I visited a specialist maker of warehouse vehicles that sells through dealers. They want an under-ride lifting robot: it drives itself beneath a loaded pallet on a stand, lifts it off and sets it down on another stand. Their customers tie up forklifts on these short moves. They expect to sell 300 a year and want to build one for 15,000 euros or less.

- **Load:** 1000 kg, stacked up to 1200 mm high on a 1200 x 1000 mm pallet, with its centre up to 100 mm off the middle. Some pallets bear only on two runners at their ends.
- **Stand:** pallet underside 620 mm above the floor, 1200 mm between legs, 900 mm between the ledges under the pallet. At least 30 mm free when driving in, and 10 mm clear of the stand when lifted.
- **Handling:** lift in 3 s, for half a million lifts. The pallet must keep its heading while the robot turns, or be turned a quarter in 4 s.
- **Machine:** at most 1000 mm wide, 1350 mm long and 300 kg.
- **Travel:** 1.5 m/s empty, 0.7 m/s loaded. Loaded, it stops within 0.6 m.
- **Floor:** indoor concrete with joints and hollows to 8 mm, often damp from scrubbing. Code plates lie on the floor and a code sits under the middle of each pallet. The robot reads both.
- **Power:** 48 V, eight hours' running. Their dock has two sprung contacts 30 mm apart, 145 mm above the floor.
- **Safety:** the zone is closed to people. ISO 3691-4 applies, with a stop button at each end.
- **Service:** a stalled robot must be pushable by hand, even with a flat battery. Dealers' mechanics have hand tools, and must get the battery out without taking down whatever carries the pallet.

---

### What the stand and the load ask

The load face must pass under 620 mm with 30 mm to spare, then rise 10 mm past it. With about 5 mm of sag that makes 45 mm of stroke. I take 60 mm: 580 mm lowered, 640 mm lifted.

A 1200 mm stack on the raised face has its centre 1240 mm up. That height governs braking, and the 100 mm offset governs the lift and whatever stands under the pallet.

### Main choices

| Choice | Taken | Rejected | Why |
|---|---|---|---|
| Reaching 620 mm | Low body, 60 mm lift, fixed pedestal | Lift rising from the deck | From 265 to 640 mm is 375 mm of stroke. Its links would be over 400 mm long and take the battery's room |
| Keeping grip | Rockers that share the load | Sprung drive wheels on a rigid frame | A loaded stop wants 4 kN on the drive wheels. Such springs would lift the empty robot, which weighs 2.9 kN |
| Lifting | Two scissors, one ball screw | Four corner screws | Each corner needs only 2.7 kN, but four nuts, four thrust bearings and their coupling work against the cost aim |
| Covers | Vacuum forming | Injection moulding | An 860 mm wide shell needs a large steel mould, for only 600 shells a year |

### Six wheels on a damp, uneven floor

Each side rocker carries a drive wheel and a front castor. A cross rocker carries both rear castors. The frame rests on three pivots: two 230 mm ahead of the axle, one 448 mm behind it.

With about 1245 kg on the pivots, each side pivot takes 12.2 x 448/678/2 = 4.0 kN. Of this, 165/395 reaches the drive wheel. A 500 N spring under the front arm adds 0.2 kN, and with its own weight the wheel carries about 2.0 kN. Stopping 1293 kg at 0.8 m/s² takes 1034 N, a friction of 0.26. With the load 100 mm aside, the lighter wheel loses 9.81 x 100/714 x 165/395 = 0.6 kN and needs 517/1400 = 0.37.

An 8 mm hollow tilts a rocker by 8/395, or 1.2°. It swings 2° before a buffer bears.

The side pivots are also the first tipping line. The load alone holds 9.81 x 230/1140 = 2.0 m/s², or 1.1 m/s² when it stands 100 mm forward. The robot's own 245 kg on the pivots, centred about 300 mm up, helps to hold it, while the two springs push the nose down. Together that makes (9.81 x (1000 x 0.13 + 245 x 0.23) - 2 x 500 x 0.135)/(1000 x 1.14 + 245 x 0.2) = 1.42 m/s². No loaded stop passes 1.0 m/s². The reserve of two fifths rests on estimated weights, so it must be tried in stops and curves before release. So must an 8 mm edge taken at a run: the 3.5 kN at its castors can slow the loaded robot at 3500/1293 = 2.7 m/s² for a moment. That passes 1.42 m/s², so the rocking has to be worked out first.

### A lift in 160 mm of height

Two scissors with 150 mm links stand between bed and lift plate. Lowered, they multiply the load by 137.5/60 = 2.29. The payload and about 105 kg of platform and pedestal weigh 10.8 kN, so with 7% pin friction the screw pushes 26.6 kN.

The 32 x 10 screw is rated 47 kN against a cubic mean of 16.0 kN. That gives 25 million turns, or 2.7 million lifts at 9.5 turns each.

With the load 100 mm aside, one scissor may carry everything. Each scissor is therefore a 15 mm link between two 10 mm twins, with every pin in double shear. The worst bush sees 26,600/(16 x 15) = 111 MPa. Four 25 mm posts take tilt and carry the end stops. Two girders return the thrust to the fixed pins.

### Turning round a clear centre

One camera looks down at the floor codes and another looks up at the pallet, so the middle stays open. A slewing ring with a 290 mm bore carries the disc, drum and load plate. Its motor hangs under the lift plate. Nothing electric turns, so there is no slip ring.

The drum is 360 mm across with a 10 mm wall. Its head flange is 12 mm thick, because the load plate bears on that flange's rim. Twelve gussets stiffen each flange, one between every two screws.

With a 6 mm wall and six gussets a flange, the gusset toes would see an estimated 220 MPa, close to the 235 MPa yield. Bending falls with the square of the wall's thickness, to 220 x (6/10)² = 79 MPa, or about 87 MPa if the stiffer wall draws a tenth more of it. A weld toe at so short a gusset stands 80 MPa two million times. For half a million lifts that makes 80 x (2/0.5)^(1/3) = 127 MPa, or 94 MPa with a factor of 1.35.

### Drives

| Axis | Needs | Has, rated |
|---|---|---|
| Wheels | 1293 kg at 0.5 m/s² plus 2% rolling drag: 900 N | 2 x 45 N m / 0.1 m = 900 N; peak 2700 N |
| Lift | 10.8 kN | 12.3 kN at the bottom |
| Turntable | 203 kg m², a quarter turn in 4 s: 80 N m | 235 N m; peak 600 N m |

Wheels and lift share one 750 W braked servo type, which keeps purchasing and dealers' stock simple. The wheel reducers' own bearings carry 5 kN radially. The castors are rated 400 kg each and carry about 2.2 kN on average.

### Pieces, materials and processes

| Pieces | Material | Process, and what it asks |
|---|---|---|
| Frame plates | S235, mostly 5 to 8 mm | Laser cut; tabs locate them for welding |
| Side and cross rockers | S355, 15 mm | Plasma cut; seats of hubs and reducers milled |
| Lift bed, girders | S355, 12 mm | Laser cut; seats milled |
| Scissor and twin links | 42CrMo4 | Milled; three eyes reamed in one set-up |
| Link pins, guide posts | 42CrMo4 | Turned and ground |
| Wheel hubs | Cast iron | Sand cast, turned all over |
| Treads | Polyurethane | Moulded onto the grooved rim |
| Pinion | 16MnCr5 | Hobbed, case hardened |
| Drum, flanges | S235 | Rolled, laser cut, welded |
| Lift plate, disc, load plate | 6061-T6 | Milled from plate; aluminium for the mass limit |
| Shells, decks | ABS | Vacuum formed with draft; one shell tool serves both ends |
| Brackets | Mostly DC01 | Laser cut, bent |

### Stopping, power and wiring

The zone is closed to people, so a small obstacle scanner without a safety rating will do. A bought safety controller reads both stop buttons, the bumper edges, the wheel encoders and the scanner. The scanner looks ahead only, so reversing is limited to 0.1 m/s, onto the dock or back from a floor edge.

The 48 V, 40 Ah battery lies across the tail. The battery's supply cables run along the right side and the rear signal loom along the left. The turntable motor and its sensor are fed through free loops under the lift plate. Walls and webs keep castor spray off the electrics.

A key switch asks the safety controller to open the wheel brakes for pushing. With a flat battery, a hand-held 24 V pack plugs in beside it.

### Assembly and service

1. Weld and coat frame, rockers and pedestal.
2. Fit rockers, castors and drive units.
3. Build the lift on a bench, where a press reaches every pin, hoist it in, then fit its reducer and motor.
4. Fit fascias, electrics, battery and harnesses.
5. Bolt on disc, pedestal and load plate; covers go on last.

Two nipples on the lift plate's front edge can be greased with the lift raised. For the battery, the rear deck and shell come off and the lift is raised. The 20 kg pack is then lifted by its handles and slides out backward under the disc. In both jobs a motor brake alone would hold the lift above the mechanic's hands, so two loose steel props come with every robot.

The mechanic raises the empty lift, turns it a quarter and switches the main switch off. The load plate now reaches 470 mm to each side, past the wheels at 433 mm. There the props stand on the floor, and their heads are screwed up against the plate's underside, 622 mm high, before a hand goes in. A groove in each head takes the plate's 25 mm rim, clear of the ribs, so that a knock pushes it neither in nor out. The props carry the 105 kg of platform and pedestal, and leave the battery's way out free. They are loose gear and not drawn in the model below.

### Check against the brief

The tests of the pedestal and of tipping, the buyer's answer on the end runners, the quotes and the ISO 3691-4 assessment hold up its release.

| Target | Verdict |
|---|---|
| 1000 kg, 100 mm off centre | Lift force met with the load centred; off centre, friction at the posts is to be tested. Pedestal to be tested: an estimated 87 MPa at the gusset toes, against 94 MPa for half a million lifts |
| Two end runners | Not shown: the load plate ends (1200 - 940)/2 = 130 mm short of the pallet's ends and misses narrower runners. Question to the buyer: how wide are they? The plate may have to grow. About 100 MPa estimated in it, to be tested |
| 30 mm free driving in | Met, 40 mm |
| 10 mm clear when lifted | 20 mm unloaded, about 15 mm after sag; to be tested |
| Legs and ledges | Met with the turntable square to the body: body 880 mm, load plate 750 mm. Turned a quarter, the plate is 940 mm wide and does not pass the ledges. Question to the buyer: must pallets ever be set down so? A shorter plate would bear less of the end runners |
| Lift in 3 s | Met by calculation: 60/25 = 2.4 s at full speed, with 0.6 s left for starting and stopping |
| Half a million lifts | Screw met; bushes to be tested |
| Heading kept; quarter turn in 4 s | Met by calculation: endless turntable, 2.3 s before friction |
| 1000 x 1350 mm | Met with the turntable square, 880 x 1190 mm over the bumpers |
| 300 kg | Estimated 293 kg with cables and paint, only 7 kg in hand; to be weighed |
| 1.5 and 0.7 m/s | Met by calculation, 1.7 and 0.8 m/s |
| Loaded stop in 0.6 m | 0.4 m on the ramp. Reaction time, and a grip of 0.37 on damp floor, to be tested; if a wheel slips, the treads need a grippier polyurethane |
| 8 mm joints and hollows | Rocker travel met. Missed from standstill: at a square 8 mm edge the two 75 mm front castors want 2 x 2.2 x 0.785 = 3.5 kN, and the drive wheels peak at 2.7 kN. A robot that stalls there backs off 0.3 m and takes the edge at 0.28 m/s, slow enough for the scanner's narrow field. It then brings 1293 x 0.28²/2 = 51 J to a climb of 2 x 2200 x 0.008 = 35 J; climbing an 8 mm edge under load is to be tested. Starting against one asks for larger castor wheels |
| Reading both codes | To be tested |
| 48 V, eight hours | 1.92 kWh allows 240 W on average. Rolling loaded takes 254 N x 0.8 m/s = 203 W before losses and electronics, so the share of driving has to be worked out, and the battery may have to grow; to be tested |
| Dock contacts | Met, 30 mm apart at 145 mm |
| ISO 3691-4 | To be assessed; a stop button is fitted at each end |
| Pushing by hand | Provided for, flat battery included; effort to be tested |
| Battery out, pedestal in place | Met, but only with the lift raised and on its props. If the battery is flat, the new pack raises and turns it through an extension lead |
| 15,000 euros | Not costed; quotes must settle it before release. Served by the welded frame, single lift screw, shared servo, shared shell tool and small scanner |

Two further limits: the scanner ties the robot to a closed zone, as the brief has it, and the robot is blind behind. The second stays open: the ISO 3691-4 assessment must show that the rear bumper is enough at 0.1 m/s, or the tail needs a scanner too.

design.py (build123d, millimetres) builds the pieces and their assembly, and ends with product, the parts list, where each made piece names the folder of its shop programs. Its other words: bodies: what moves as one, the first standing still; joins: how the copies of a body hold; joints: a tree, each at 0 in the pose drawn; stops: copies that meet at the end of a range; loops: pins that close a linkage; couples: gears, screws, belts and cables; rolls: how it runs on the floor; springs: their two ends; order: each copy with the way it comes from, and how far; show: about six seconds of the product at work; along: threaded on before the wire is fixed; bends: pressed aside as the other moves; carries: the load of its use; yearly: how many are made in a year; spec: the ratings, loads, sizes and flows of such a product; drives: what moves each axis; tools: tool points with their payload; harnesses: wires and cables with their ends, holds and runs, cut to length. Part 1 of 5:

FILE: design.py
import collections
import contextlib
import functools
import math

from build123d import *


def sind(a):
    return math.sin(math.radians(a))


def cosd(a):
    return math.cos(math.radians(a))


def tand(a):
    return math.tan(math.radians(a))


def both(points):
    """The points and their mirror images across the centre line."""
    return [(s * x, y) for x, y in points for s in (1, -1)]


def ring(r, count, start=0):
    return [(r * cosd(start + k * 360 / count), r * sind(start + k * 360 / count)) for k in range(count)]


def grid(dx, dy):
    return [(a * dx / 2, b * dy / 2) for a in (1, -1) for b in (1, -1)]


def on_nose(angle, off):
    """The point of the nose's arc so many degrees right of the middle, off outside the body's outline."""
    return ((NOSE_R + off) * sind(angle), NOSE_C - (NOSE_R + off) * cosd(angle))


def nose_angle(x, off):
    return math.degrees(math.asin(x / (NOSE_R + off)))


BASE = (Align.CENTER, Align.CENTER, Align.MIN)
HANG = (Align.CENTER, Align.CENTER, Align.MAX)
CLEAR = {3: 3.4, 4: 4.5, 5: 5.5, 6: 6.6, 8: 9, 10: 11}  # ISO 273, medium
PITCH = {3: 0.5, 4: 0.7, 5: 0.8, 6: 1, 8: 1.25, 10: 1.5, 12: 1.75, 16: 2}  # ISO 261, coarse
SINK = 2.24  # head of an ISO 10642 screw, in diameters
LEAD_IN, THREAD_DEEP, PILOT_DEEP = 0.5, 16, 5
DOWEL_D, DOWEL_CLEAR = 8, 8.2

# Body, in plan: the nose points to -y, and the tail has the same outline
HALF_W, NOSE, NOSE_R, CORNER_R = 430, 585, 660, 110
NOSE_C = NOSE_R - NOSE
CORNER_X = HALF_W - CORNER_R
CORNER_A = math.degrees(math.asin(CORNER_X / (NOSE_R - CORNER_R)))
CORNER_Y = NOSE_C - (NOSE_R - CORNER_R) * math.cos(math.radians(CORNER_A))
WHEEL_R, WHEEL_W, WHEEL_X = 100, 50, 380  # WHEEL_X: the wheel's inner face
AXLE_Z = WHEEL_R

# White shells
SHELL_Z0, BROW_Z, SHELL_Z1, SHELL_T = 60, 150, 182, 3.5
SHELL_DRAFT, BROW_DRAFT, SHELL_EDGE_R = 3, 6, 8
ARCH_R, SHELL_END = 115, 80
FLANGE_X, FLANGE_IN, FLANGE_END = 372, 84, 116  # inner edges of the top flange
FASCIA_X, FASCIA_Z1, CHIN_Z, CHIN_X0, CHIN_X1 = 342, 131, 98, 92, 140
WINDOW_W, WINDOW_H, WINDOW_Z = 112, 50, 140
LIGHT_H, LIGHT_END, LIGHT_OUT, LIGHT_IN = 20, 290, 4, 9
BEVEL_R, BEVEL_DEEP, BEVEL_UP, CREASE_END = 8, 1.8, 2, (380, 149)  # the bevel of the brow, and where its crease dies out
TRIM_R = 3.5  # left by the router in inside corners

# Dark decks
DECK_T, DECK_IN, DECK_SEAM = 3, 15, 165
DECK_Z = SHELL_Z1 + DECK_T
CROWN_X, CROWN_FRONT, CROWN_Z, CROWN_CORNER, CROWN_DRAFT, DECK_EDGE_R = 409, 412, 232, 30, 3, 8
RAMP_Y0, RAMP_Y1, COVE_R = 55, 116, 3
PODIUM_R, PODIUM_Z, PODIUM_SLOPE, DISH_R = 342, 206, 30, 345
TABLE_X, TABLE_Y, TABLE_CUT = 250, 220, 20  # half sizes of the lift plate, and its cut corners
OPENING_GAP = 8
COAMING_W, COAMING_L, COAMING_R, COAMING_Z = 48, 150, 14, 224  # stand beside the guard band's notches over the whole stroke
BUTTON_D, BUTTON_X, BUTTON_Z, BEZEL_W, BEZEL_H, BEZEL_T = 19, 19, 206, 86, 34, 2
RECESS_W, RECESS_H, RECESS_DEEP, RECESS_END_D, RECESS_Y = 72, 26, 6, 32, -CROWN_FRONT - 6  # the buttons lie sunk in the crown
LIDAR_X, LIDAR_Y, LIDAR_FEET, LIDAR_WAY, LIDAR_Z = -272, -464, 36, 28, DECK_Z + 1
STAND_X, STAND_W, STAND_TOP, STAND_BEND_R, LIDAR_POST_D, LIDAR_POST_WAY, LIDAR_SPIGOT, LIDAR_SHANK, LIDAR_THREAD = -221, 50, 170, 8, 12, 16, 8, 10, 10
NOSE_POST, SIDE_POST, ARCH_POST = (150, 530), (396, 290), (396, 130)
LIDAR_POSTS = [(LIDAR_X + s * LIDAR_FEET, LIDAR_Y) for s in (-1, 1)]
SHELL_HOLES = [(x, -y) for x, y in both([NOSE_POST, SIDE_POST, ARCH_POST])]

# Fascias and what sits in them
SKIRT_IN, SKIRT_T, SKIRT_Z1, SKIRT_END = 6, 4, 59, 108
FASCIA_IN, FASCIA_T, FASCIA_Z0, FASCIA_TOP, FASCIA_A = SKIRT_IN + SKIRT_T, 5, 32, 142, 33
FASCIA_SCREWS, FASCIA_SCREW_Z = (-31.5, -14, 0, 14, 31.5), 45  # degrees round the nose
BUMPER_OUT, BUMPER_Z, BUMPER_LEAD_A, BUMPER_WAY = 10, 42, 10, 10
PANEL_Z, DISPLAY_W, DISPLAY_H, DISPLAY_HOLES, DISPLAY_SEAT, DISPLAY_SUNK = 96, 106, 66, (120, 52), 16, 7
NICHE_A, NICHE_Z, NICHE_BACK = 29.5, 95, (46, 52, 2)  # a niche in each upper corner of the front fascia, and the plate that closes it
DISPLAY_A, FRONT_STOP_A = nose_angle(-248, -FASCIA_IN), nose_angle(254, -FASCIA_IN)
REAR_STOP_A = nose_angle(205, -FASCIA_IN)  # the main switch sits opposite
WELL_W, WELL_H, WELL_DEEP, WELL_T, COLLAR_D, COLLAR_T, PANEL_HOLE = 80, 68, 10, 2.5, 60, 1.5, 22.3  # IEC 60947-5-1 panel hole
STOP_POST_W, STOP_POST_TOP, STOP_POST_SLOT, STOP_POST_GAP = 64, 122, 34, 0.6
FASCIA_WASHER, COVER_WASHER = (4.3, 12, 1), (5.3, 15, 1.2)  # DIN 9021
PORT_Y, PORT_Z, PORT_W, PORT_H, PORT_SCREW_X, PORT_FEET = 535, 145, 60, 28, 39, (71, 517)
CONTACT_X, CONTACT_D, CONTACT_FLATS, CONTACT_SEAT, CHARGE_BLOCK_T, CHARGE_SCREWS, PORT_STAYS = 15, 22, 18, 2, 12, grid(50, 44), both([(56, -25)])
LUG_T, WASHER_T, KNOB_D, SWITCH_SCREWS = 1, 1.6, 38, [(0, 26), (0, -26)]
RELEASE_A, SERVICE_A, SERVICE_Z, SERVICE_D = 3, -3, 79, 16  # key switch of the brake release and its 24 V socket in the rear fascia

# Frame
BASE_Z, BASE_T = 25, 5
FLOOR = BASE_Z + BASE_T
FRAME_TOP, SIDE_X, THICK, THIN, REAR_T = 176, 330, 8, 6, 6
FRONT_Y, REAR_Y, CHEEK_X, SILL_Z = -268, 224, 203, 80  # inner faces of the cross members and battery cheeks; sill of the cable windows
FRONT_LINTEL, REAR_LINTEL, TAIL_TOP = 140, 146, 127  # the battery slides out over TAIL_TOP
# A shelf and a web close a torsion box between each battery cheek and its side member; the tail hangs on these: 90 MPa in them at 8 kN on its pivot.
BOX_Y, BOX_TOP, BOX_T, WEB_TOP, REAR_SILL = 346, 76, 4, 158, 88
HORN_X, WEB_CLIP_X = 216, 256  # the webs and two horns of the tail member carry the wires over the cross rocker, beside the battery's way out
SPLASH_X, SPLASH_Y, SPLASH_END, SPLASH_TOP, SPLASH_T = 217, -339, -437, 115, 2
DRIVER_WAY = 10  # a straight driver reaches the rear fascia's screws through the tail member
TAB_L, TAB_H, TAB_PLAY = 40, 4, 0.3
SIDE_TABS, CROSS_TABS, CHEEK_TABS, TAIL_TABS = (-200, 160), (-200, 200), (280, 340), (-150, 150)

# Suspension
ROCK, PIVOT_Y, TAIL_PIVOT_Z, ROCKER_T, ROCKER_OFF = 3, -230, 88, 15, 17  # ROCKER_OFF: from the frame member to the rocker
ROCKER_X = SIDE_X + THICK + ROCKER_OFF
FRONT_CASTOR, REAR_CASTOR = (290, -415), (280, 428)
ROCKER_H, ROCKER_KNEE, ROCKER_TIP, PAD_GUSSET_L, PAD_GUSSET_H = 104, -345, (-432, 88), 100, 33  # the plate keeps its depth beside the castor that twists it
CASTOR_H, CASTOR_D, CASTOR_TRAIL, CASTOR_PLATE, CASTOR_HOLES, CASTOR_SWING, PAD_T = 105, 75, 20, (90, 84), (66, 60), 71, 10
BEAM_Y = REAR_CASTOR[1] + CASTOR_TRAIL  # the cross rocker lies over its trailing wheels
TAIL_Y = BEAM_Y + ROCKER_T / 2 + ROCKER_OFF
BUFFER_D, BUFFER_H, BUFFER_STUD, BUFFER_AT = 30, 20, 5, 90
BEAM_LOW, BEAM_BUFFERS = FLOOR + BUFFER_H + (BUFFER_AT + BUFFER_D / 2 - 2) * tand(ROCK), both([(BUFFER_AT, BEAM_Y)])
# A lug of the frame reaches through each side rocker with a buffer on either face. At the end of travel the rocker meets the lug itself, 5 before the reducer would meet its window.
STOP_LUG_T, STOP_LUG_W, STOP_LUG_OUT, STOP_ARM, BUFFER_ARM, REDUCER_ROOM = 12, 58, 36, 146, 105, 5
STOP_LUG_Y, LUG_BUFFER = PIVOT_Y + STOP_ARM - STOP_LUG_W / 2, (SIDE_X + THICK + STOP_LUG_OUT - BUFFER_D / 2, PIVOT_Y + BUFFER_ARM)
PITCH_FREE, BUMP_FREE = 2, 2  # degrees until a buffer bears; within them a wheel or castor climbs 10, and the drive wheels keep their load at the foot of a 3 degree ramp
# A spring of 500 N under each rocker's front arm shifts weight onto its drive wheel, which carries 0.65 kN empty and 2 kN loaded: a stop needs a friction of 0.26.
SPRING_AT, SPRING_D, SPRING_WIRE, SPRING_COILS, SPRING_FREE, SPRING_L = (389, -365), 32, 4.5, 6, 68, 53
SPRING_SEAT_T, SPRING_SEAT_H, SPRING_SOCKET_D, SPRING_SOCKET, PRELOAD_SCREW, SPRING_LUG_W = 3, 14, 8.5, 6, 35, 32
SPRING_Z = FLOOR + SPRING_SEAT_T
SPRING_LUG_TOP = SPRING_Z + SPRING_L + SPRING_SEAT_T - SPRING_SOCKET + PRELOAD_SCREW
PIVOT_D, SHANK_D, BOSS_D, HUB_D, PIVOT_COLLAR_D, PIVOT_BUSH_D, BUSH_FLANGE_T, WELD_PLAY = 30, 16, 46, 48, 58, 34, 2, 0.4
BOSS_BACK, BOSS_FLOOR, BOSS_NOSE, HUB_Z0, HUB_Z1, PIVOT_FLATS = -32, -22, 1, 3, 35, 36

# Drive units
SERVO_750 = dict(side=80, length=145, pilot=70, circle=90, screw=6, shaft=19, key=6, reach=35, sun=16)  # 80 mm servo flange
SERVO_400 = dict(side=60, length=125, pilot=50, circle=70, screw=5, shaft=14, key=5, reach=30, sun=6)  # 60 mm servo flange
SERVO_FLANGE, GLAND_AT, GLAND_L = 8, 45, 12
WHEEL_RATIO, LIFT_RATIO, TURN_RATIO = 20, 25, 30
REDUCER_D, REDUCER_BACK, REDUCER_BOLTS, WHEEL_BOLTS, WHEEL_PILOT = 90, 44, ring(54, 6), ring(28, 6), 32
RIM_R, RIM_T, WEB_Z, WEB_T, CAP_T, CAP_THREAD = 94, 9, 20, 10, 3, 9
CAP_SCREWS = ring(RIM_R - RIM_T / 2 - 0.5, 3, 90)

# Lift
STROKE, BED_T, TABLE_Z, TABLE_T, SEAT = 60, 12, 202, 20, 1
BED_Z, TABLE_TOP = FLOOR + BED_T, TABLE_Z + TABLE_T
SEAT_Z = BED_Z - SEAT
LINK_L, LINK_T, LINK_END_R, LINK_MID_R, LINK_BUSH_D, PIN_D = 150, 15, 15, 22, 18, 16
LOW_PIN_Z, TOP_PIN_Z, FIXED_Y, SCISSOR_X = 92, 152, 57, 100
TWIN_T, SHIM_T = 10, 1  # each scissor is one link between two twins, so that every pin is in double shear
TWIN_IN, TWIN_OUT = LINK_T / 2 + SHIM_T, LINK_T / 2 + SHIM_T + TWIN_T
RISE = TOP_PIN_Z - LOW_PIN_Z
SPAN = math.sqrt(LINK_L**2 - RISE**2)
PUSH = SPAN - math.sqrt(LINK_L**2 - (RISE + STROKE) ** 2)
SLIDE_Y, CROSS_Y, CROSS_Z = FIXED_Y - SPAN, FIXED_Y - SPAN / 2, LOW_PIN_Z + RISE / 2
RAIL_L, RAIL_Y, RAIL_H, RAIL_HOLES, RAIL_SEAT, CARRIAGE_HOLES = 140, -57, 28, (-60, 0, 60), 9.7, grid(26, 26)  # size 15 profile rail
BLOCK_W, SLOT_W, TONGUE_W, PIVOT_BLOCK_L, BLOCK_HOLES = 40, LINK_T + 0.4, 2 * TWIN_IN - 0.4, 56, grid(24, 36)
PIVOT_PIN_H = LOW_PIN_Z - BED_Z + SEAT
SLIDE_PIN_H = PIVOT_PIN_H - RAIL_H
PIVOT_BLOCK_H, SLIDE_BLOCK_H, SLIDE_NOSE, SLIDE_HEEL, SLOT_ROOM, NOSE_SCREW_X = PIVOT_PIN_H + 15, SLIDE_PIN_H + 13, 40, 20, LINK_END_R + 2, 11
PUSHER_T, PUSHER_H, PUSHER_END, PUSHER_WAIST = 40, 84, 20, 60
# At rated load the screw pushes 26.6 kN at the bottom and 16.0 kN in the cubic mean: rated 47 kN, it lasts 2.7 million lifts.
SCREW_D, SCREW_LEAD, SCREW_L, JOURNAL_D, JOURNAL_L, DRIVE_END_D, DRIVE_END_L = 32, 10, 160, 25, 48, 20, 36
NUT_D, NUT_L, NUT_FLANGE_T, NUT_FLATS, NUT_HOLES = 50, 90, 12, 62, [(32.5 * cosd(a), 32.5 * sind(a)) for a in (0, 45, 135, 180, 225, 315)]  # DIN 69051 flanged nut
BEARING_D, BEARING_B, SHOULDER_D = 62, 17, 52  # 7305
HEAD_Y, HEAD_T, HEAD_H, HEAD_FEET = -191, 52, 98, both([(66, 0), (104, 0)])  # HEAD_Y: the cross-head's rear face
HEAD_X = SCISSOR_X + BLOCK_W / 2 + 5
RETAINER_W, RETAINER_T, RETAINER_HOLES, RETAINER_SCREW, RETAINER_THREAD = 86, 8, grid(58, 58), 8, 20  # takes the screw's pull against the bottom stop
LIFT_REDUCER_L, LIFT_PILOT, LIFT_REDUCER_HOLES = 95, 60, grid(100, 60)
GIRDER_T, GIRDER_H, GIRDER_Y0, GIRDER_Y1, GIRDER_ARCH, GIRDER_THREAD = 12, 70, -256, 152, 118, 12
GIRDER_SCREWS = both([(HEAD_X + GIRDER_T / 2, y) for y in (-180, -110, -50, 10, 75)])
TIE_DOWEL_Y, TIE_SCREW_Y, SENSOR_D, SENSOR_L = -226, -203, 12, 55
# The pusher's end covers the first switch with the lift down. It uncovers the second with the lift up, and its screw heads pass above that one.
SWITCHES = [(-156, LOW_PIN_Z), (-119, LOW_PIN_Z - 13)]
POSTS, POST_D, POST_SUNK, POST_TOP, FOOT_TOP, STOP_WASHER_D, STOP_WASHER_BORE, STOP_WASHER_T = grid(430, 340), 25, 8, 238, 100, 32, 8.4, 5
FLANGE_D, FLANGE_T, SLEEVE_FLANGE_T, FLANGE_HOLES, SLEEVE_PILOT, POST_BUSH_D, POST_BUSH_L = 68, 10, 12, ring(28, 4, 45), 42, 28, 25
BED_SCREWS, BED_DOWELS = both([(160, -240), (232, -232), (225, -118), (225, 118), (160, 105), (150, 198)]), both([(195, -240)])
SIGHT_D, TABLE_SIGHT_D, SHELF_Z, SHELF_Y, BRACKET_T, CAMERA_FEET, CAMERA_HOLES = 84, 120, 128, 50, 3, both([(18, 76)]), grid(48, 48)
BAND_T, BAND_H, BAND_NOTCH, BAND_SCREWS = 1.5, 78, (55, 14), [(0, TABLE_Y), (130, TABLE_Y), (-130, TABLE_Y), (TABLE_X, 40), (-TABLE_X, 40)]
KEY_W, KEY_SUNK, KEY_ROOM = 6, 3.5, 2.8  # DIN 6885 on a 20 mm shaft
# Two nipples on the lift plate's front edge feed ball nut and slewing ring through hoses; with the lift raised a grease gun reaches them over the deck.
NIPPLES, GREASE_THREAD, GREASE_BORE, ELBOW_H, ELBOW_REACH, HOSE_WAY = {"ball nut": (100, -200), "slewing ring": (145, -170)}, 5.5, 2.5, 18, 17, 22

# Turntable and pedestal
MODULE, RING_TEETH, PINION_TEETH, PINION_A, BACKLASH = 3, 133, 19, 50, 0.1
PINION = tuple(MODULE * (RING_TEETH + PINION_TEETH) / 2 * f(PINION_A) for f in (cosd, sind))
PINION_Z, PINION_W, PINION_SEAT, PINION_RECESS, PINION_HUB_D, PINION_HUB_L, ROOT_R = TABLE_TOP + 2, 24, 15, 34, 38, 18, 1.4
GUARD_GAP, GUARD_H, GUARD_SEAT, GUARD_SCREWS = 2.5, 26, 12, [(PINION[0] + 41 * cosd(a), PINION[1] + 41 * sind(a)) for a in (-15, 160)]
RING_BORE, RING_RACE, RING_H, RING_STEP, INNER_BOLTS, OUTER_BOLTS = 290, 345, 27, 4, ring(157, 12, 15), ring(185, 12, 15)
RING_PORT_X = RING_BORE / 2 + 0.5  # spot face of its grease port
TURN_PILOT, TURN_HOLES, TURN_DROP, TURN_BACK = 50, ring(35, 4, 45), 50, 55
DISC_D, DISC_T, DISC_CHAMFER, DISC_TOP, TOP_SIGHT_D = 710, 12, 2, 265, 200
DISC_HOLLOW, DISC_HOLLOW_DEEP = (520, 690), 8  # outside the pedestal the disc is only a cover
PANE_D, PANE_T, PANE_SEAT = 220, 3, 3.5
HOME_R, HOME_A = 216, -72
HOME = (HOME_R * cosd(HOME_A), HOME_R * sind(HOME_A))
FLAG_T, FLAG_HOLES = 3, [(0, 12), (0, -12)]
DRUM_D, DRUM_FLANGE_D, DRUM_FLANGE_T, HEAD_FLANGE_T, DRUM_BOLTS = 360, 470, 8, 12, ring(210, 12)  # the load plate bears on the head flange's rim
DRUM_T, DRUM_FLANGE_BORE = 10, 328  # the flanges reach in past the wall for a fillet weld on both its sides
DRUM_DOWELS = ring(222, 2, 45)
EYE_THREADS = ring(250, 2, -18)  # plugged with screws; they take the eye bolts that hoist the lift
GUSSET_W, GUSSET_H, GUSSET_T, GUSSETS, GUSSET_A = 28, 45, 6, 12, 15  # one between every two screws; 87 MPa at their toes
PLATE_W, PLATE_L, PLATE_R, PLATE_T, PLATE_Z, MAT_T = 750, 940, 100, 15, 562, 3
POCKET_DEEP, POCKET_R, RIB_W, PLATE_RIM = 10, 60, 30, 25
PLATE_HUB_W, PLATE_HUB_L = 580, 740  # solid well past the flange: 100 MPa with the tonne on two runners at its ends
DRUM_H = PLATE_Z - DISC_TOP - DRUM_FLANGE_T - HEAD_FLANGE_T

# Electrics
BATTERY, BATTERY_Y, BATTERY_PAD_T = (400, 195, 147), 330, 3  # 11.5 litres round 7.8 of cells
BATTERY_PAD, BATTERY_PAD_R = (BATTERY[0] - 6, BATTERY[1] - 6), 8
STRAP_Y, STRAP_W, STRAP_T, STRAP_SUNK, STRAP_SCREW_Z, STRAP_TOP_X = 378, 40, 2, 5, 142, 100  # sunk in the pack's lid; its screws face the open castor wells
STRAP_Z = FLOOR + BATTERY_PAD_T + BATTERY[2] - STRAP_SUNK
GRIP_X, GRIP_POCKET, GRIP_D = 140, (100, 46, 30), 10
TRAY_X, TRAY_Y0, TRAY_Y1, TRAY_T, TRAY_SCREWS = 214, -503, -280, 6, both([(203, -291), (55, -291), (25, -493)])
TRAY_Z = FLOOR + TRAY_T
DRIVE_AT, DRIVE_SIZE, DRIVE_HOLES = (133, -415), (150, 140, 42), grid(120, 156)
COMPUTER_AT, COMPUTER_SIZE, COMPUTER_HOLES = (-133, -458), (130, 80, 38), grid(144, 56)
BOARD_AT, BOARD_SIZE, BOARD_T, BOARD_HOLES, STANDOFF_H = (-133, -358), (150, 100), 1.6, grid(140, 90) + [(0, 45), (0, -45)], 10
CONVERTER_AT, CONVERTER_SIZE, CONVERTER_HOLES = (291, 140), (66, 100, 34), [(0, 58), (0, -58)]
FUSES_AT, FUSES_SIZE, FUSES_HOLES = (275, 298), (80, 84, 26), [(45, 0), (-45, 0)]
CONTACTOR_AT, CONTACTOR_D, CONTACTOR_H, CONTACTOR_HOLES = (262, -308), 48, 48, [(32, 0), (-32, 0)]
SAFETY_AT, SAFETY_SIZE, SAFETY_HOLES = (-283, -307), (110, 56, 80), [(61, 0), (-61, 0)]
SOUNDER_AT, SOUNDER_HOLES, EARTH_AT = (-FUSES_AT[0], FUSES_AT[1]), FUSES_HOLES, (-290, 150)
COVER_POSTS = SHELL_HOLES + both([NOSE_POST, SIDE_POST, ARCH_POST])
COVER_POST_AF, COVER_POST_L, COVER_POST_THREAD, EAR_T = 13, SHELL_Z1 - SHELL_T - FLOOR, 15, 3


# ---------------------------------------------------------------- sketches and features that pieces share


def half_plan(off, to_y):
    """The body's outline grown by off, from the nose back to to_y."""
    (tx, ty), side = on_nose(CORNER_A, off), HALF_W + off
    with BuildSketch() as plan:
        with BuildLine():
            ThreePointArc((-tx, ty), on_nose(0, off), (tx, ty))
            RadiusArc((tx, ty), (side, CORNER_Y), -(CORNER_R + off))
            Polyline((side, CORNER_Y), (side, to_y), (-side, to_y), (-side, CORNER_Y))
            RadiusArc((-side, CORNER_Y), (-tx, ty), -(CORNER_R + off))
        make_face()
    return plan.sketch


def outline(*points, mode=Mode.ADD):
    """A polygon through the points, counter-clockwise, for the sketch that is being drawn."""
    area = sum(a[0] * b[1] - b[0] * a[1] for a, b in zip(points, points[1:] + points[:1]))
    return Polygon(*(points if area > 0 else points[::-1]), align=None, mode=mode)


def facing(origin, z, x=None):
    """A place whose z points that way."""
    return Plane(origin, x_dir=x or ((0, 1, 0) if abs(z[0]) > 0.9 else (1, 0, 0)), z_dir=z).location


def panel(angle, z, off=-FASCIA_IN):
    """A place on the nose: z points out of the body, y up."""
    return facing((*on_nose(angle, off), z), (sind(angle), -cosd(angle), 0), (cosd(angle), sind(angle), 0))


def spots(face, points):
    """Places on a face, which is a height or a place of its own."""
    return [(face if isinstance(face, Location) else Pos(0, 0, face)) * Pos(*p) for p in points]


def drilled(face, points, d, depth):
    with Locations(*spots(face, points)):
        Cylinder(d / 2, depth, align=HANG, mode=Mode.SUBTRACT)


def tapped_blind(face, points, m, depth):
    drilled(face, points, m, depth)
    drilled(face, points, round(m - PITCH[m] + 0.01, 1), depth + 3 * PITCH[m])


def chamfered(face, points, d):
    """A 90 degree mouth, d across."""
    with Locations(*spots(face, points)):
        Cone(d / 8, d / 2, 3 * d / 8, align=HANG, mode=Mode.SUBTRACT)


def countersunk(face, points, m, depth):
    drilled(face, points, CLEAR[m], depth)
    chamfered(face, points, SINK * m)


def boss(face, points, d, height):
    with Locations(*spots(face, points)):
        Cylinder(d / 2, height, align=BASE)


def block(x0, x1, y0, y1, z0, z1, mode=Mode.ADD):
    with Locations((x0, y0, z0)):
        Box(x1 - x0, y1 - y0, z1 - z0, align=Align.MIN, mode=mode)


CENTRE = [(0, 0)]
UNDER = facing((0, 0, 0), (0, 0, -1), (1, 0, 0))


def flipped(points):
    """Points of the plan as they lie on the underside."""
    return [(x, -y) for x, y in points]


def half_section(outside, inside=None):
    """The section of a turned piece from (radius, z) lists, both from the top down."""
    with BuildSketch(Plane.XZ) as half:
        outline(*outside, *(inside or [(0, outside[0][1]), (0, outside[-1][1])])[::-1])
    return half.sketch


def rod(d, top, bottom, c=LEAD_IN):
    return [(d / 2 - c, top), (d / 2, top - c), (d / 2, bottom + c), (d / 2 - c, bottom)]


def bore(d, top, bottom, c=LEAD_IN):
    return [(d / 2 + c, top), (d / 2, top - c), (d / 2, bottom + c), (d / 2 + c, bottom)]


def folded_section(corners, t, r):
    """The section of a sheet with square bends of inside radius r; the metal lies left of the line through the corners."""
    p = [Vector(*c) for c in corners]
    left = [(b - a).normalized().rotate(Axis.Z, 90) for a, b in zip(p, p[1:])]
    q = [p[0] + left[0] * t, *(c + (a + b) * t for c, a, b in zip(p[1:], left, left[1:])), p[-1] + left[-1] * t]
    with BuildSketch() as sheet:
        outline(*[(v.X, v.Y) for v in p + q[::-1]])
        for c, e, a, b in zip(p[1:], q[1:], left, left[1:]):
            for corner, radius in zip((e, c) if a.cross(b).Z > 0 else (c, e), (r, r + t)):
                fillet(sheet.vertices().sort_by_distance(corner)[0], radius)
    return sheet.sketch


def gear_outline(teeth, first=0):
    """Involute teeth of 20 degrees; the first tooth points that way."""
    pitch = MODULE * teeth / 2
    base, root, tip = pitch * cosd(20), pitch - 1.25 * MODULE, pitch + MODULE
    roll = lambda r: math.degrees(math.sqrt((r / base) ** 2 - 1) - math.acos(base / r))
    half = lambda r: 90 / teeth - math.degrees(BACKLASH / 2 / pitch) + roll(pitch) - roll(max(r, base))
    edges = []
    for k in range(teeth):
        at = lambda r, side, n=k: (r * cosd(first + 360 * n / teeth + side * half(r)), r * sind(first + 360 * n / teeth + side * half(r)))
        for side in (-1, 1):
            edges.append(Edge.make_three_point_arc(at(max(base, root), side), at(pitch, side), at(tip, side)))
            edges += [Edge.make_line(at(root, side), at(base, side))] if base > root else []
        edges += [Edge.make_line(at(tip, -1), at(tip, 1)), Edge.make_line(at(root, 1), at(root, -1, k + 1))]
    return Face(Wire(edges))


# ---------------------------------------------------------------- covers


@functools.cache
def shell_form(wall, below=0, to_y=0):
    """The shell's outer body, or with a wall the tool that it is formed over."""
    with BuildPart() as form:
        extrude(Pos(0, 0, SHELL_Z0 - below) * half_plan(below * tand(SHELL_DRAFT) - wall, to_y), BROW_Z - SHELL_Z0 + below, dir=(0, 0, 1), taper=SHELL_DRAFT)
        extrude(form.faces().sort_by(Axis.Z)[-1], SHELL_Z1 - BROW_Z - wall, taper=BROW_DRAFT)
        fillet(form.edges().group_by(Axis.Z)[-1].sort_by(Axis.Y)[:-1], SHELL_EDGE_R - wall)
    return form.part


def shell_front_cuts():
    """Seen from the front: the notch for fascia and lights, and the window."""
    top = SHELL_Z0 + LIGHT_H
    right = [(CHIN_X0, CHIN_Z), (CHIN_X1, FASCIA_Z1), (FASCIA_X, FASCIA_Z1), (FASCIA_X, top), (CORNER_X + CORNER_R * sind(44), top), (CORNER_X + CORNER_R * sind(44), SHELL_Z0 - 10)]
    with BuildSketch() as cuts:
        outline(*right, *[(-x, z) for x, z in right[::-1]])
        fillet([v for v in cuts.vertices() if abs(v.X) < CHIN_X1 + 1], 15)
        fillet([v for v in cuts.vertices() if abs(abs(v.X) - FASCIA_X) < 1 and v.Y > top + 1], TRIM_R)
        with Locations((0, WINDOW_Z)):
            RectangleRounded(WINDOW_W, WINDOW_H, TRIM_R)
    return cuts.sketch


def shell_side_cuts():
    """Seen from the side: the rest of the light's notch, and the wheel arch."""
    start = CORNER_Y - CORNER_R * cosd(40)
    with BuildSketch() as cuts:
        with Locations(((start - LIGHT_END) / 2, SHELL_Z0)):
            RectangleRounded(-LIGHT_END - start, 2 * LIGHT_H, TRIM_R)
        with Locations((0, AXLE_Z)):
            Circle(ARCH_R)
    return cuts.sketch


def shell_top_cut():
    with BuildSketch() as cut:
        with Locations((0, NOSE_C)):
            Circle(NOSE_R - FLANGE_IN)
        Rectangle(2 * FLANGE_X, 4 * NOSE, mode=Mode.INTERSECT)
        fillet(cut.vertices().group_by(Axis.Y)[0], 50)
        Rectangle(2 * (HALF_W - DECK_IN - 3), 2 * FLANGE_END)
        fillet([v for v in cut.vertices() if abs(v.X) > FLANGE_X + 1], TRIM_R)
    return cut.sketch


def brow_line(steps=120):
    """The centres of the hollow bevel that follows the brow's lower edge round the chin and runs out in a crease toward each corner."""
    right = [(CHIN_X0, CHIN_Z + BEVEL_UP), (CHIN_X1, FASCIA_Z1 + BEVEL_UP), (FASCIA_X, FASCIA_Z1 + BEVEL_UP), CREASE_END]
    with BuildLine() as front:
        FilletPolyline(*[(-x, z) for x, z in right[::-1]], *right, radius=20)
    line, centres = front.wire(), []
    for k in range(steps + 1):
        x, z, _ = line @ (k / steps)
        deep = BEVEL_DEEP * min(1, (CREASE_END[0] - 5 - abs(x)) / (CREASE_END[0] - FASCIA_X))
        off = BEVEL_R - deep - (z - SHELL_Z0) * tand(SHELL_DRAFT)
        centres.append((*on_nose(nose_angle(x, off), off), z))
    return centres


def make_shell():
    with BuildPart() as shell:
        add(shell_form(0))
        add(shell_form(SHELL_T, 5, 20), mode=Mode.SUBTRACT)
        split(bisect_by=Plane.XZ.offset(SHELL_END))
        brow = [Vector(p) for p in brow_line()]
        for before, at, after in zip(brow[:1] + brow, brow, brow[1:] + brow[-1:]):
            with BuildSketch(Plane(at, x_dir=(after - before).cross(Vector(0, 0, 1)), z_dir=after - before)):
                Circle(BEVEL_R)
        loft(mode=Mode.SUBTRACT)
        extrude(Plane.XZ.offset(-CORNER_Y) * shell_front_cuts(), NOSE, dir=(0, -1, 0), mode=Mode.SUBTRACT)
        for s in (1, -1):
            extrude(Plane.YZ.offset(s * (CORNER_X + CORNER_R * sind(30))) * shell_side_cuts(), CORNER_R, dir=(s, 0, 0), mode=Mode.SUBTRACT)
        extrude(Plane.XY.offset(SHELL_Z1) * shell_top_cut(), 2 * SHELL_T, dir=(0, 0, -1), mode=Mode.SUBTRACT)
        with BuildSketch(Plane.XY.offset(SHELL_Z1)):
            with Locations(*SHELL_HOLES):
                Circle(CLEAR[6] / 2)
            with Locations(*LIDAR_POSTS):
                Circle(LIDAR_POST_WAY / 2)
            with Locations((LIDAR_X, LIDAR_Y)):
                Circle(LIDAR_WAY / 2)
        extrude(amount=-2 * SHELL_T, mode=Mode.SUBTRACT)
    return shell.part


@functools.cache
def deck_form(wall, front):
    """The deck's outer body, or with a wall its tool: a flat sheet with a round podium and, in front, the crown over the wheels and a coaming on each side of the lift."""
    low = DECK_Z - 10
    with BuildPart() as podium:
        with Locations((0, 0, low)):
            top_r = PODIUM_R - wall * tand(45 - PODIUM_SLOPE / 2)
            Cone(top_r + (PODIUM_Z - wall - low) * tand(PODIUM_SLOPE), top_r, PODIUM_Z - wall - low, align=BASE, rotation=(0, 0, -90))
        fillet(podium.edges().sort_by(Axis.Z)[-1], DECK_EDGE_R - wall)
    with BuildPart() as crown:
        grow = (DECK_Z - low) * tand(CROWN_DRAFT) - wall
        with BuildSketch(Plane.XY.offset(low)):
            RectangleRounded(2 * (CROWN_X + grow), 2 * (CROWN_FRONT + grow), CROWN_CORNER + grow)
        extrude(amount=CROWN_Z - wall - low, taper=CROWN_DRAFT)
        ramp = Plane((0, RAMP_Y1, DECK_Z), x_dir=(1, 0, 0), z_dir=(0, CROWN_Z - DECK_Z, RAMP_Y1 - RAMP_Y0))
        split(bisect_by=ramp.offset(-wall), keep=Keep.BOTTOM)
        fillet(crown.edges().group_by(Axis.Z)[-1].sort_by(Axis.Y)[-1], ARCH_R - wall)
        fillet([e for e in crown.edges() if e.center().Z > low + 1 and not smooth(crown.part, e)], DECK_EDGE_R - wall)
    with BuildPart() as coaming:
        grow = (COAMING_Z - wall - low) * tand(PODIUM_SLOPE) - wall * tand(45 - PODIUM_SLOPE / 2)
        with BuildSketch(Plane.XY.offset(low)):
            RectangleRounded(COAMING_W + 2 * grow, COAMING_L + 2 * grow, COAMING_R + grow)
        extrude(amount=COAMING_Z - wall - low, taper=PODIUM_SLOPE)
        fillet(coaming.edges().group_by(Axis.Z)[-1], DECK_EDGE_R - wall)
    with BuildPart() as form:
        with Locations((0, 0, DECK_Z - wall)):
            Box(2 * HALF_W + 60 + wall, 2 * NOSE + 60 + wall, 12, align=HANG)
        if front:
            add(crown.part)
            sheet = form.faces().filter_by(Plane.XY).sort_by(Axis.Z)[1]
            fillet(sheet.inner_wires()[0].edges(), COVE_R + wall)
            with BuildSketch(Plane.YZ) as dish:
                foot = DISH_R + wall * tand(45 - PODIUM_SLOPE / 2)
                lip = foot + (CROWN_Z - PODIUM_Z) * tand(PODIUM_SLOPE)
                outline((0, PODIUM_Z - wall), (foot, PODIUM_Z - wall), (lip - 2 * tand(PODIUM_SLOPE), CROWN_Z - wall - 2), (lip + 30, CROWN_Z - wall + 2), (0, CROWN_Z - wall + 2))
                fillet([v for v in dish.vertices() if abs(v.Y - (CROWN_Z - wall - 2)) < 0.1], DECK_EDGE_R - wall)
            revolve(axis=Axis.Z, mode=Mode.SUBTRACT)
        add(podium.part)
        if front:
            with Locations(*both([(TABLE_X, 0)])):
                add(coaming.part)
        else:
            fillet(form.faces().filter_by(Plane.XY).sort_by(Axis.Z)[1].inner_wires()[0].edges(), COVE_R + wall)
    return form.part


def smooth(part, edge):
    """Whether the two faces at an edge meet without a crease."""
    a, b = [f.normal_at(edge @ 0.5) for f in part.faces() if any(edge.is_same(e) for e in f.edges())]
    return a.get_angle(b) < 5


def table_plan(off):
    with BuildSketch() as plan:
        RectangleRounded(2 * (TABLE_X + off), 2 * (TABLE_Y + off), TABLE_CUT / 2 + off)
    return plan.sketch


def deck_plan(front):
    with BuildSketch() as plan:
        add(half_plan(-DECK_IN, DECK_SEAM - 1) if front else Rot(0, 0, 180) * half_plan(-DECK_IN, -DECK_SEAM - 1))
        add(table_plan(OPENING_GAP), mode=Mode.SUBTRACT)
    return plan.sketch


FRONT_DECK_HOLES = both([(NOSE_POST[0], -NOSE_POST[1]), ARCH_POST])
REAR_DECK_HOLES = both([NOSE_POST, SIDE_POST])
BUTTON_PLANE = Plane((0, -CROWN_FRONT + (BUTTON_Z - DECK_Z) * tand(CROWN_DRAFT), BUTTON_Z), x_dir=(1, 0, 0), z_dir=(0, -cosd(CROWN_DRAFT), sind(CROWN_DRAFT)))


def button_window():
    """In plan: the window for the buttons, whose ends flare outward."""
    with BuildSketch() as plan:
        with Locations((0, RECESS_Y)):
            SlotOverall(RECESS_W + 8, RECESS_END_D)
    return plan.sketch


def make_front_deck():
    with BuildPart() as deck:
        add(deck_form(0, True))
        add(deck_form(DECK_T, True), mode=Mode.SUBTRACT)
        extrude(deck_plan(True), 2 * CROWN_Z, dir=(0, 0, 1), mode=Mode.INTERSECT)
        with Locations(*FRONT_DECK_HOLES):
            Hole(CLEAR[6] / 2)
        with Locations(*LIDAR_POSTS):
            Hole(LIDAR_POST_WAY / 2)
        with Locations((LIDAR_X, LIDAR_Y)):
            Hole(LIDAR_WAY / 2)
        extrude(Pos(0, 0, BUTTON_Z) * button_window(), RECESS_H / 2, both=True, mode=Mode.SUBTRACT)
        for s in (1, -1):
            drilled(facing((s * HALF_W, 0, AXLE_Z), (s, 0, 0)), CENTRE, 2 * ARCH_R, WHEEL_W)
    return deck.part


def make_rear_deck():
    with BuildPart() as deck:
        add(deck_form(0, False))
        add(deck_form(DECK_T, False), mode=Mode.SUBTRACT)
        extrude(deck_plan(False), 2 * CROWN_Z, dir=(0, 0, 1), mode=Mode.INTERSECT)
        with Locations(*REAR_DECK_HOLES):
            Hole(CLEAR[6] / 2)
    return deck.part


def corner_band(outer, inner, from_x, to_y):
    """A strip of the plan round the front right corner."""
    with BuildSketch() as band:
        add(half_plan(outer, to_y))
        add(half_plan(inner, 0), mode=Mode.SUBTRACT)
        split(bisect_by=Plane.YZ.offset(from_x))
    return band.sketch


def make_light_lens():
    with BuildPart() as lens:
        extrude(corner_band(LIGHT_OUT, -LIGHT_IN, FASCIA_X, -LIGHT_END - TRIM_R), LIGHT_H, dir=(0, 0, 1))
    return lens.part


def fascia_window(angle, z, w, h, r):
    """Cut in the flat sheet, so that after bending its sides point at the centre of the nose."""
    with BuildPart() as cut:
        for off in (0, -20):
            with BuildSketch(panel(angle, z, off)):
                width = w * (NOSE_R + off) / (NOSE_R - FASCIA_IN - FASCIA_T)
                SlotOverall(width, h) if 2 * r == h else RectangleRounded(width, h, r)
        loft(ruled=True)
    return cut.part


def fascia_blank(lead_side, stop_angle):
    with BuildPart() as fascia:
        with BuildSketch(Plane.XY.offset(FASCIA_Z0)):
            with BuildLine():
                for off in (-FASCIA_IN, -FASCIA_IN - FASCIA_T):
                    ThreePointArc(*[on_nose(a, off) for a in (-FASCIA_A, 0, FASCIA_A)])
                for a in (-FASCIA_A, FASCIA_A):
                    Line(on_nose(a, -FASCIA_IN), on_nose(a, -FASCIA_IN - FASCIA_T))
            make_face()
        extrude(amount=FASCIA_TOP - FASCIA_Z0, dir=(0, 0, 1))
        for a in FASCIA_SCREWS:
            drilled(panel(a, FASCIA_SCREW_Z, 0), CENTRE, CLEAR[5], 20)
        drilled(panel(lead_side * BUMPER_LEAD_A, BUMPER_Z, 0), CENTRE, BUMPER_WAY, 20)
        add(fascia_window(stop_angle, PANEL_Z, WELL_W, WELL_H, WELL_H / 2), mode=Mode.SUBTRACT)
        add(fascia_window(0, WINDOW_Z, WINDOW_W + 22, WINDOW_H + 14, 6), mode=Mode.SUBTRACT)  # clears the port hood
    return fascia.part


def make_front_fascia():
    with BuildPart() as fascia:
        add(fascia_blank(-1, FRONT_STOP_A))
        add(fascia_window(DISPLAY_A, PANEL_Z, DISPLAY_W + 1, DISPLAY_H + 1, 2), mode=Mode.SUBTRACT)
        for s in (1, -1):
            add(fascia_window(s * FASCIA_A, FASCIA_TOP, 2 * (NOSE_R - FASCIA_IN - FASCIA_T) * tand(FASCIA_A - NICHE_A), 2 * (FASCIA_TOP - NICHE_Z), 4), mode=Mode.SUBTRACT)
    return fascia.part


NICHE_BACK_R = NOSE_R - FASCIA_IN - FASCIA_T - 0.05
NICHE_BACK_A = math.degrees(NICHE_BACK[0] / NICHE_BACK_R)


def make_niche_back():
    """Drawn about the centre of the nose."""
    with BuildPart() as back:
        with BuildSketch(Plane.YZ):
            with Locations((-NICHE_BACK_R, 0)):
                Rectangle(NICHE_BACK[2], NICHE_BACK[1], align=Align.MIN)
        revolve(axis=Axis.Z, revolution_arc=NICHE_BACK_A)
    return back.part


def make_rear_fascia():
    with BuildPart() as fascia:
        add(fascia_blank(1, REAR_STOP_A))
        drilled(panel(-REAR_STOP_A, PANEL_Z, 0), CENTRE, KNOB_D + 1, 20)
        drilled(panel(-REAR_STOP_A, PANEL_Z, 0), SWITCH_SCREWS, CLEAR[4], 20)
        for angle, d in ((RELEASE_A, BUTTON_D), (SERVICE_A, SERVICE_D)):
            drilled(panel(angle, SERVICE_Z, 0), CENTRE, d + 0.5, 20)
    return fascia.part


def behind_fascia(gap=0):
    """The room inside the fascia, as a piece on it sees it."""
    return Pos(0, 0, FASCIA_IN - NOSE_R) * Rot(90, 0, 0) * Solid.make_cylinder(NOSE_R - FASCIA_IN - FASCIA_T - gap, 200, Plane.XY.offset(-100))


def make_stop_well():
    with BuildPart() as well:
        with BuildSketch(Plane.XY.offset(-FASCIA_T)):
            SlotOverall(WELL_W + 12, WELL_H + 12)
        extrude(amount=-2 * WELL_T, taper=2)
        add(behind_fascia(WELL_T), mode=Mode.SUBTRACT)
        for wall, mode in ((WELL_T, Mode.ADD), (0, Mode.SUBTRACT)):
            with BuildSketch(Plane.XY.offset(-FASCIA_T)):
                SlotOverall(WELL_W + 2 * wall, WELL_H + 2 * wall)
            extrude(amount=FASCIA_T - WELL_DEEP - wall, taper=20, mode=mode)
        for k, r in ((1, WELL_T / 2), (0, 1.5 * WELL_T)):
            fillet(well.faces().filter_by(Plane.XY).sort_by(Axis.Z)[k].edges(), r)
        add(behind_fascia(), mode=Mode.INTERSECT)
        Hole(PANEL_HOLE / 2 + 0.1)
    return well.part


def make_display_frame():
    with BuildPart() as frame:
        with BuildSketch(Plane.XY.offset(-DISPLAY_SEAT)):
            RectangleRounded(DISPLAY_HOLES[0] + 10, DISPLAY_H + 10, 4)
            RectangleRounded(DISPLAY_W + 1, DISPLAY_H + 1, 2, mode=Mode.SUBTRACT)
        extrude(amount=DISPLAY_SEAT)
        add(behind_fascia(0.08), mode=Mode.INTERSECT)
        drilled(0, grid(*DISPLAY_HOLES), 2.3, DISPLAY_SEAT)
    return frame.part


HOOD_T, HOOD_SEAT = 2.4, facing((0, -PORT_Y, PORT_Z), (0, 1, 0))


def funnel(wall):
    with BuildPart() as cone:
        for y, z, w, h in ((PORT_Y, PORT_Z, PORT_W, PORT_H), (NOSE - 5, WINDOW_Z - 0.5, WINDOW_W + 9, WINDOW_H + 3)):
            with BuildSketch(Plane.XZ.offset(y)):
                with Locations((0, z)):
                    RectangleRounded(w + 2.4 * wall, h + 2 * wall, TRIM_R + wall)
        loft(ruled=True)
    return cone.part


def make_port_hood():
    """The funnel behind a shell's window: for the depth camera in front, for the charging plug behind."""
    with BuildPart() as hood:
        add(funnel(HOOD_T))
        with Locations(*spots(HOOD_SEAT, both([(PORT_SCREW_X, 0)]))):
            Cone(3.8, 3.3, 17, align=HANG)
        add(funnel(0), mode=Mode.SUBTRACT)
        add(shell_form(SHELL_T + 1), mode=Mode.INTERSECT)
        drilled(HOOD_SEAT, both([(PORT_SCREW_X, 0)]), 2.3, 9)
    return hood.part


PORT_BRACKET, PORT_BRACKET_W = [(-PORT_Y, PORT_Z + 30), (-PORT_Y, FLOOR), (-PORT_Y + 28, FLOOR)], 160


def make_port_bracket():
    with BuildPart() as bracket:
        extrude(Plane.YZ * folded_section(PORT_BRACKET, BRACKET_T, BRACKET_T), PORT_BRACKET_W / 2, both=True)
        with BuildSketch(Plane.XZ.offset(PORT_Y)):
            with Locations((0, PORT_Z)):
                RectangleRounded(PORT_W, PORT_H, TRIM_R)
                with Locations(*both([(PORT_SCREW_X, 0)])):
                    Circle(CLEAR[3] / 2)
                with Locations(*CHARGE_SCREWS):
                    Circle(4 / 2)
                with Locations(*PORT_STAYS):
                    Circle(CLEAR[5] / 2)
            with Locations((0, 82)):
                RectangleRounded(100, 56, 10)
        extrude(amount=-BRACKET_T, mode=Mode.SUBTRACT)
        with BuildSketch(Plane.XY.offset(FLOOR)):
            with Locations((0, PORT_BRACKET[-1][0])):
                RectangleRounded(36, 34, 6)  # passes the nut of the tail's pivot
        extrude(amount=BRACKET_T, mode=Mode.SUBTRACT)
        drilled(FLOOR + BRACKET_T, flipped(both([PORT_FEET])), CLEAR[5], BRACKET_T)
    return bracket.part


PORT_STAY_L = PORT_Y - BRACKET_T - TAIL_Y - THICK - 0.5

def make_port_stay():
    """Leads a hard docking from the port's bracket into the tail member."""
    with BuildPart() as stay:
        extrude(hexagon(COVER_POST_AF, 0), PORT_STAY_L)
        tapped_blind(UNDER, CENTRE, 5, COVER_POST_THREAD)
    return stay.part


def contact_seat():
    """Takes the flats of both contacts, so that they cannot turn."""
    with BuildSketch() as seat:
        RectangleRounded(PORT_W, CONTACT_FLATS + 0.1, TRIM_R)
    return seat.sketch


def make_charge_block():
    with BuildPart() as insulator:
        with BuildSketch():
            RectangleRounded(2 * PORT_SCREW_X + 14, 2 * CHARGE_SCREWS[0][1] + 14, 4)
        extrude(amount=CHARGE_BLOCK_T)
        extrude(contact_seat(), CONTACT_SEAT, mode=Mode.SUBTRACT)
        drilled(CHARGE_BLOCK_T, both([(PORT_SCREW_X, 0)]), CLEAR[3], CHARGE_BLOCK_T)
        drilled(CHARGE_BLOCK_T, CHARGE_SCREWS, CLEAR[4], CHARGE_BLOCK_T)
        drilled(CHARGE_BLOCK_T, both([(CONTACT_X, 0)]), CONTACT_SHANK + 0.25, CHARGE_BLOCK_T)
    return insulator.part


CLIP_D, CLIP_W = 15.2, 1.1  # groove for a DIN 471 circlip 16 x 1
CONTACT_SHANK, CONTACT_THREAD, CONTACT_FACE, CONTACT_CLIP, CONTACT_END = 16, 12, BRACKET_T + 2, CHARGE_BLOCK_T + 0.1, CHARGE_BLOCK_T + 5
CONTACT = [*rod(CONTACT_D, CONTACT_FACE, 0)[:2], (CONTACT_D / 2, -CONTACT_SEAT), (CONTACT_SHANK / 2, -CONTACT_SEAT), *rod(CONTACT_SHANK, 0, -CONTACT_END)[2:]]


def clip_groove(z):
    revolve(half_section([(PIN_D, z), (PIN_D, z - CLIP_W)], [(CLIP_D / 2, z), (CLIP_D / 2, z - CLIP_W)]), Axis.Z, mode=Mode.SUBTRACT)


def make_charge_contact():
    """A pad in the funnel's throat, met by the dock's sprung contact once the plug is centred. The lug lies on the copper of its rear end."""
    with BuildPart() as contact:
        revolve(half_section(CONTACT), Axis.Z)
        Box(2 * CONTACT_D, CONTACT_FLATS, 4 * CONTACT_END, mode=Mode.INTERSECT)
        clip_groove(-CONTACT_CLIP)
        tapped_blind(UNDER * Pos(0, 0, CONTACT_END), CENTRE, 6, CONTACT_THREAD)
    return contact.part


def make_button_bezel():
    """The recess behind the crown's window; its rim lies on z = 0."""
    with BuildPart() as bezel:
        with BuildSketch():
            RectangleRounded(BEZEL_W, BEZEL_H, 4)
        extrude(amount=-RECESS_DEEP - BEZEL_T)
        with BuildSketch():
            RectangleRounded(RECESS_W, RECESS_H, TRIM_R)
        extrude(amount=-RECESS_DEEP, mode=Mode.SUBTRACT)
        drilled(-RECESS_DEEP, both([(BUTTON_X, 0)]), BUTTON_D + 0.25, BEZEL_T)
    return bezel.part


LIDAR_BRACKET, LIDAR_BRACKET_W, LIDAR_SCREWS = [(-49, 25), (-49, 0), (49, 0), (49, 25)], 54, [(19, 17), (-19, -17)]


def make_lidar_bracket():
    with BuildPart() as bracket:
        extrude(Plane.XZ * folded_section(LIDAR_BRACKET, BRACKET_T, BRACKET_T), LIDAR_BRACKET_W / 2, both=True)
        fillet(bracket.edges().filter_by(Axis.X).group_by(Axis.Z)[-1], 6)
        drilled(BRACKET_T, both([(LIDAR_FEET, 0)]), LIDAR_SPIGOT, BRACKET_T)
        drilled(BRACKET_T, CENTRE, LIDAR_WAY, BRACKET_T)
        countersunk(UNDER, flipped(LIDAR_SCREWS), 3, BRACKET_T)
    return bracket.part


LIDAR_STAND = [(LIDAR_X - LIDAR_FEET - 14, STAND_TOP - THIN), (STAND_X, STAND_TOP - THIN), (STAND_X, FLOOR)]
LIDAR_POST_H = LIDAR_Z - STAND_TOP
LIDAR_POST = [*rod(LIDAR_SPIGOT - 0.06, LIDAR_POST_H + BRACKET_T - 0.5, 0, 0.3)[:2], (LIDAR_SPIGOT / 2 - 0.03, LIDAR_POST_H), (LIDAR_POST_D / 2, LIDAR_POST_H), (LIDAR_POST_D / 2, 0),
              (LIDAR_SHANK / 2 + 0.02, 0), *rod(LIDAR_SHANK + 0.04, 0, -THIN)[2:]]


def make_lidar_stand():
    """Carries the scanner from the frame, over the front left castor; the covers only pass round its two posts."""
    with BuildPart() as stand:
        extrude(Plane.XZ.offset(-LIDAR_Y) * folded_section(LIDAR_STAND, THIN, STAND_BEND_R), STAND_W / 2, both=True)
        fillet(stand.edges().filter_by(Axis.Z).group_by(Axis.X)[0], 20)
        drilled(STAND_TOP, LIDAR_POSTS, LIDAR_SHANK, THIN)
        drilled(STAND_TOP, [(LIDAR_X, LIDAR_Y)], LIDAR_WAY, THIN)
    return stand.part


def make_lidar_post():
    with BuildPart() as post:
        revolve(half_section(LIDAR_POST), Axis.Z)
        tapped_blind(LIDAR_POST[0][1], CENTRE, 4, LIDAR_THREAD)
    return post.part


def make_cover_post():
    with BuildPart() as post:
        with BuildSketch():
            RegularPolygon(COVER_POST_AF / 2, 6, major_radius=False)
        extrude(amount=COVER_POST_L)
        for end in (COVER_POST_L, UNDER):
            tapped_blind(end, CENTRE, 5, COVER_POST_THREAD)
    return post.part


# ---------------------------------------------------------------- frame: laser-cut plates, located by tabs and MIG welded


def around(at, points):
    return [(at[0] + x, at[1] + y) for x, y in points]


BASE_THREADS = {
    6: BEAM_BUFFERS,
    5: TRAY_SCREWS + both([PORT_FEET]) + flipped(both([PORT_FEET])) + [EARTH_AT],
    4: around(CONVERTER_AT, CONVERTER_HOLES) + around(CONTACTOR_AT, CONTACTOR_HOLES) + around(SAFETY_AT, SAFETY_HOLES),
}


STOP_POSTS = [Rot(0, 0, turn) * panel(a, 0, -FASCIA_IN - WELL_DEEP - WELL_T - STOP_POST_GAP - THIN) for turn, a in ((0, FRONT_STOP_A), (180, REAR_STOP_A))]


def make_base_plate():
    with BuildPart() as base:
        with BuildSketch() as plan:
            add(half_plan(-SKIRT_IN, 0))
            add(Rot(0, 0, 180) * half_plan(-SKIRT_IN, 0))
            with Locations(*both([(HALF_W, 0)])):
                RectangleRounded(2 * (HALF_W - WHEEL_X + 4), 2 * SKIRT_END, 8, mode=Mode.SUBTRACT)
                RectangleRounded(2 * (HALF_W - ROCKER_X + 13), 100, 8, mode=Mode.SUBTRACT)
            with Locations(*both([FRONT_CASTOR, REAR_CASTOR])):
                Circle(CASTOR_SWING, mode=Mode.SUBTRACT)
            with Locations((0, -21)):
                RectangleRounded(284, 422, 30, mode=Mode.SUBTRACT)  # the screws under the lift bed are reached here
            with Locations((0, -392)):
                RectangleRounded(340, 150, 30, mode=Mode.SUBTRACT)  # the heat plate lies open to the air here
            with Locations(*both([(95, BATTERY_Y)])):
                RectangleRounded(140, 90, 20, mode=Mode.SUBTRACT)
            for points, w, h in ((both([(SIDE_X + THICK / 2, y) for y in SIDE_TABS]), THICK, TAB_L), (both([(CHEEK_X + THIN / 2, y) for y in CHEEK_TABS]), THIN, TAB_L),
                                 ([(x, FRONT_Y - THIN / 2) for x in CROSS_TABS], TAB_L, THIN), ([(x, REAR_Y + REAR_T / 2) for x in CROSS_TABS], TAB_L, REAR_T),
                                 ([(x, TAIL_Y + THICK / 2) for x in TAIL_TABS], TAB_L, THICK)):
                with Locations(*points):
                    Rectangle(w + TAB_PLAY, h + TAB_PLAY, mode=Mode.SUBTRACT)
            for post, a in zip(STOP_POSTS, (FRONT_STOP_A, REAR_STOP_A)):
                with Locations((post * Pos(0, 0, THIN / 2)).position):
                    Rectangle(TAB_L + TAB_PLAY, THIN + TAB_PLAY, rotation=a, mode=Mode.SUBTRACT)
        extrude(plan.sketch, BASE_T, dir=(0, 0, 1))
        for m, points in BASE_THREADS.items():
            drilled(BASE_T, points, m, BASE_T)
        drilled(BASE_T, COVER_POSTS + both([SPRING_AT]), CLEAR[5], BASE_T)
        drilled(BASE_T, BED_SCREWS, CLEAR[8], BASE_T)
        drilled(BASE_T, BED_DOWELS, DOWEL_CLEAR, BASE_T)
    return base.part


def tabs(places):
    with Locations(*[(u, FLOOR) for u in places]):
        Rectangle(TAB_L, 2 * TAB_H)


def window(u0, u1, z0, z1):
    with Locations(((u0 + u1) / 2, (z0 + z1) / 2)):
        RectangleRounded(abs(u1 - u0), z1 - z0, 12, mode=Mode.SUBTRACT)


def make_side_member():
    with BuildPart() as member:
        with BuildSketch():
            outline((FRONT_Y - THIN, FLOOR), (BOX_Y + THIN, FLOOR), (BOX_Y + THIN, BOX_TOP + 8), (REAR_Y + REAR_T, FRAME_TOP), (FRONT_Y - THIN, FRAME_TOP))
            tabs(SIDE_TABS)
            window(-60, 60, AXLE_Z - 59, AXLE_Z + 59)
            window(105, 195, 65, FRONT_LINTEL)
            with Locations((0, AXLE_Z)):
                SlotCenterToCenter(-2 * PIVOT_Y * sind(ROCK), REDUCER_D + 2 * REDUCER_ROOM, rotation=90, mode=Mode.SUBTRACT)
            with Locations((STOP_LUG_Y, AXLE_Z)):
                Rectangle(TAB_L + TAB_PLAY, STOP_LUG_T + TAB_PLAY, mode=Mode.SUBTRACT)
        extrude(amount=THICK)
        drilled(THICK, [(PIVOT_Y, AXLE_Z)], BOSS_D + WELD_PLAY, THICK)
    return member.part


def make_stop_lug():
    with BuildPart() as lug:
        with BuildSketch() as plan:
            with Locations((SIDE_X + THICK, STOP_LUG_Y)):
                Rectangle(STOP_LUG_OUT, STOP_LUG_W, align=(Align.MIN, Align.CENTER))
                Rectangle(2 * THICK, TAB_L)
            fillet(plan.vertices().group_by(Axis.X)[-1], 6)
        extrude(amount=STOP_LUG_T)
        drilled(STOP_LUG_T, [LUG_BUFFER], 6, STOP_LUG_T)
    return lug.part
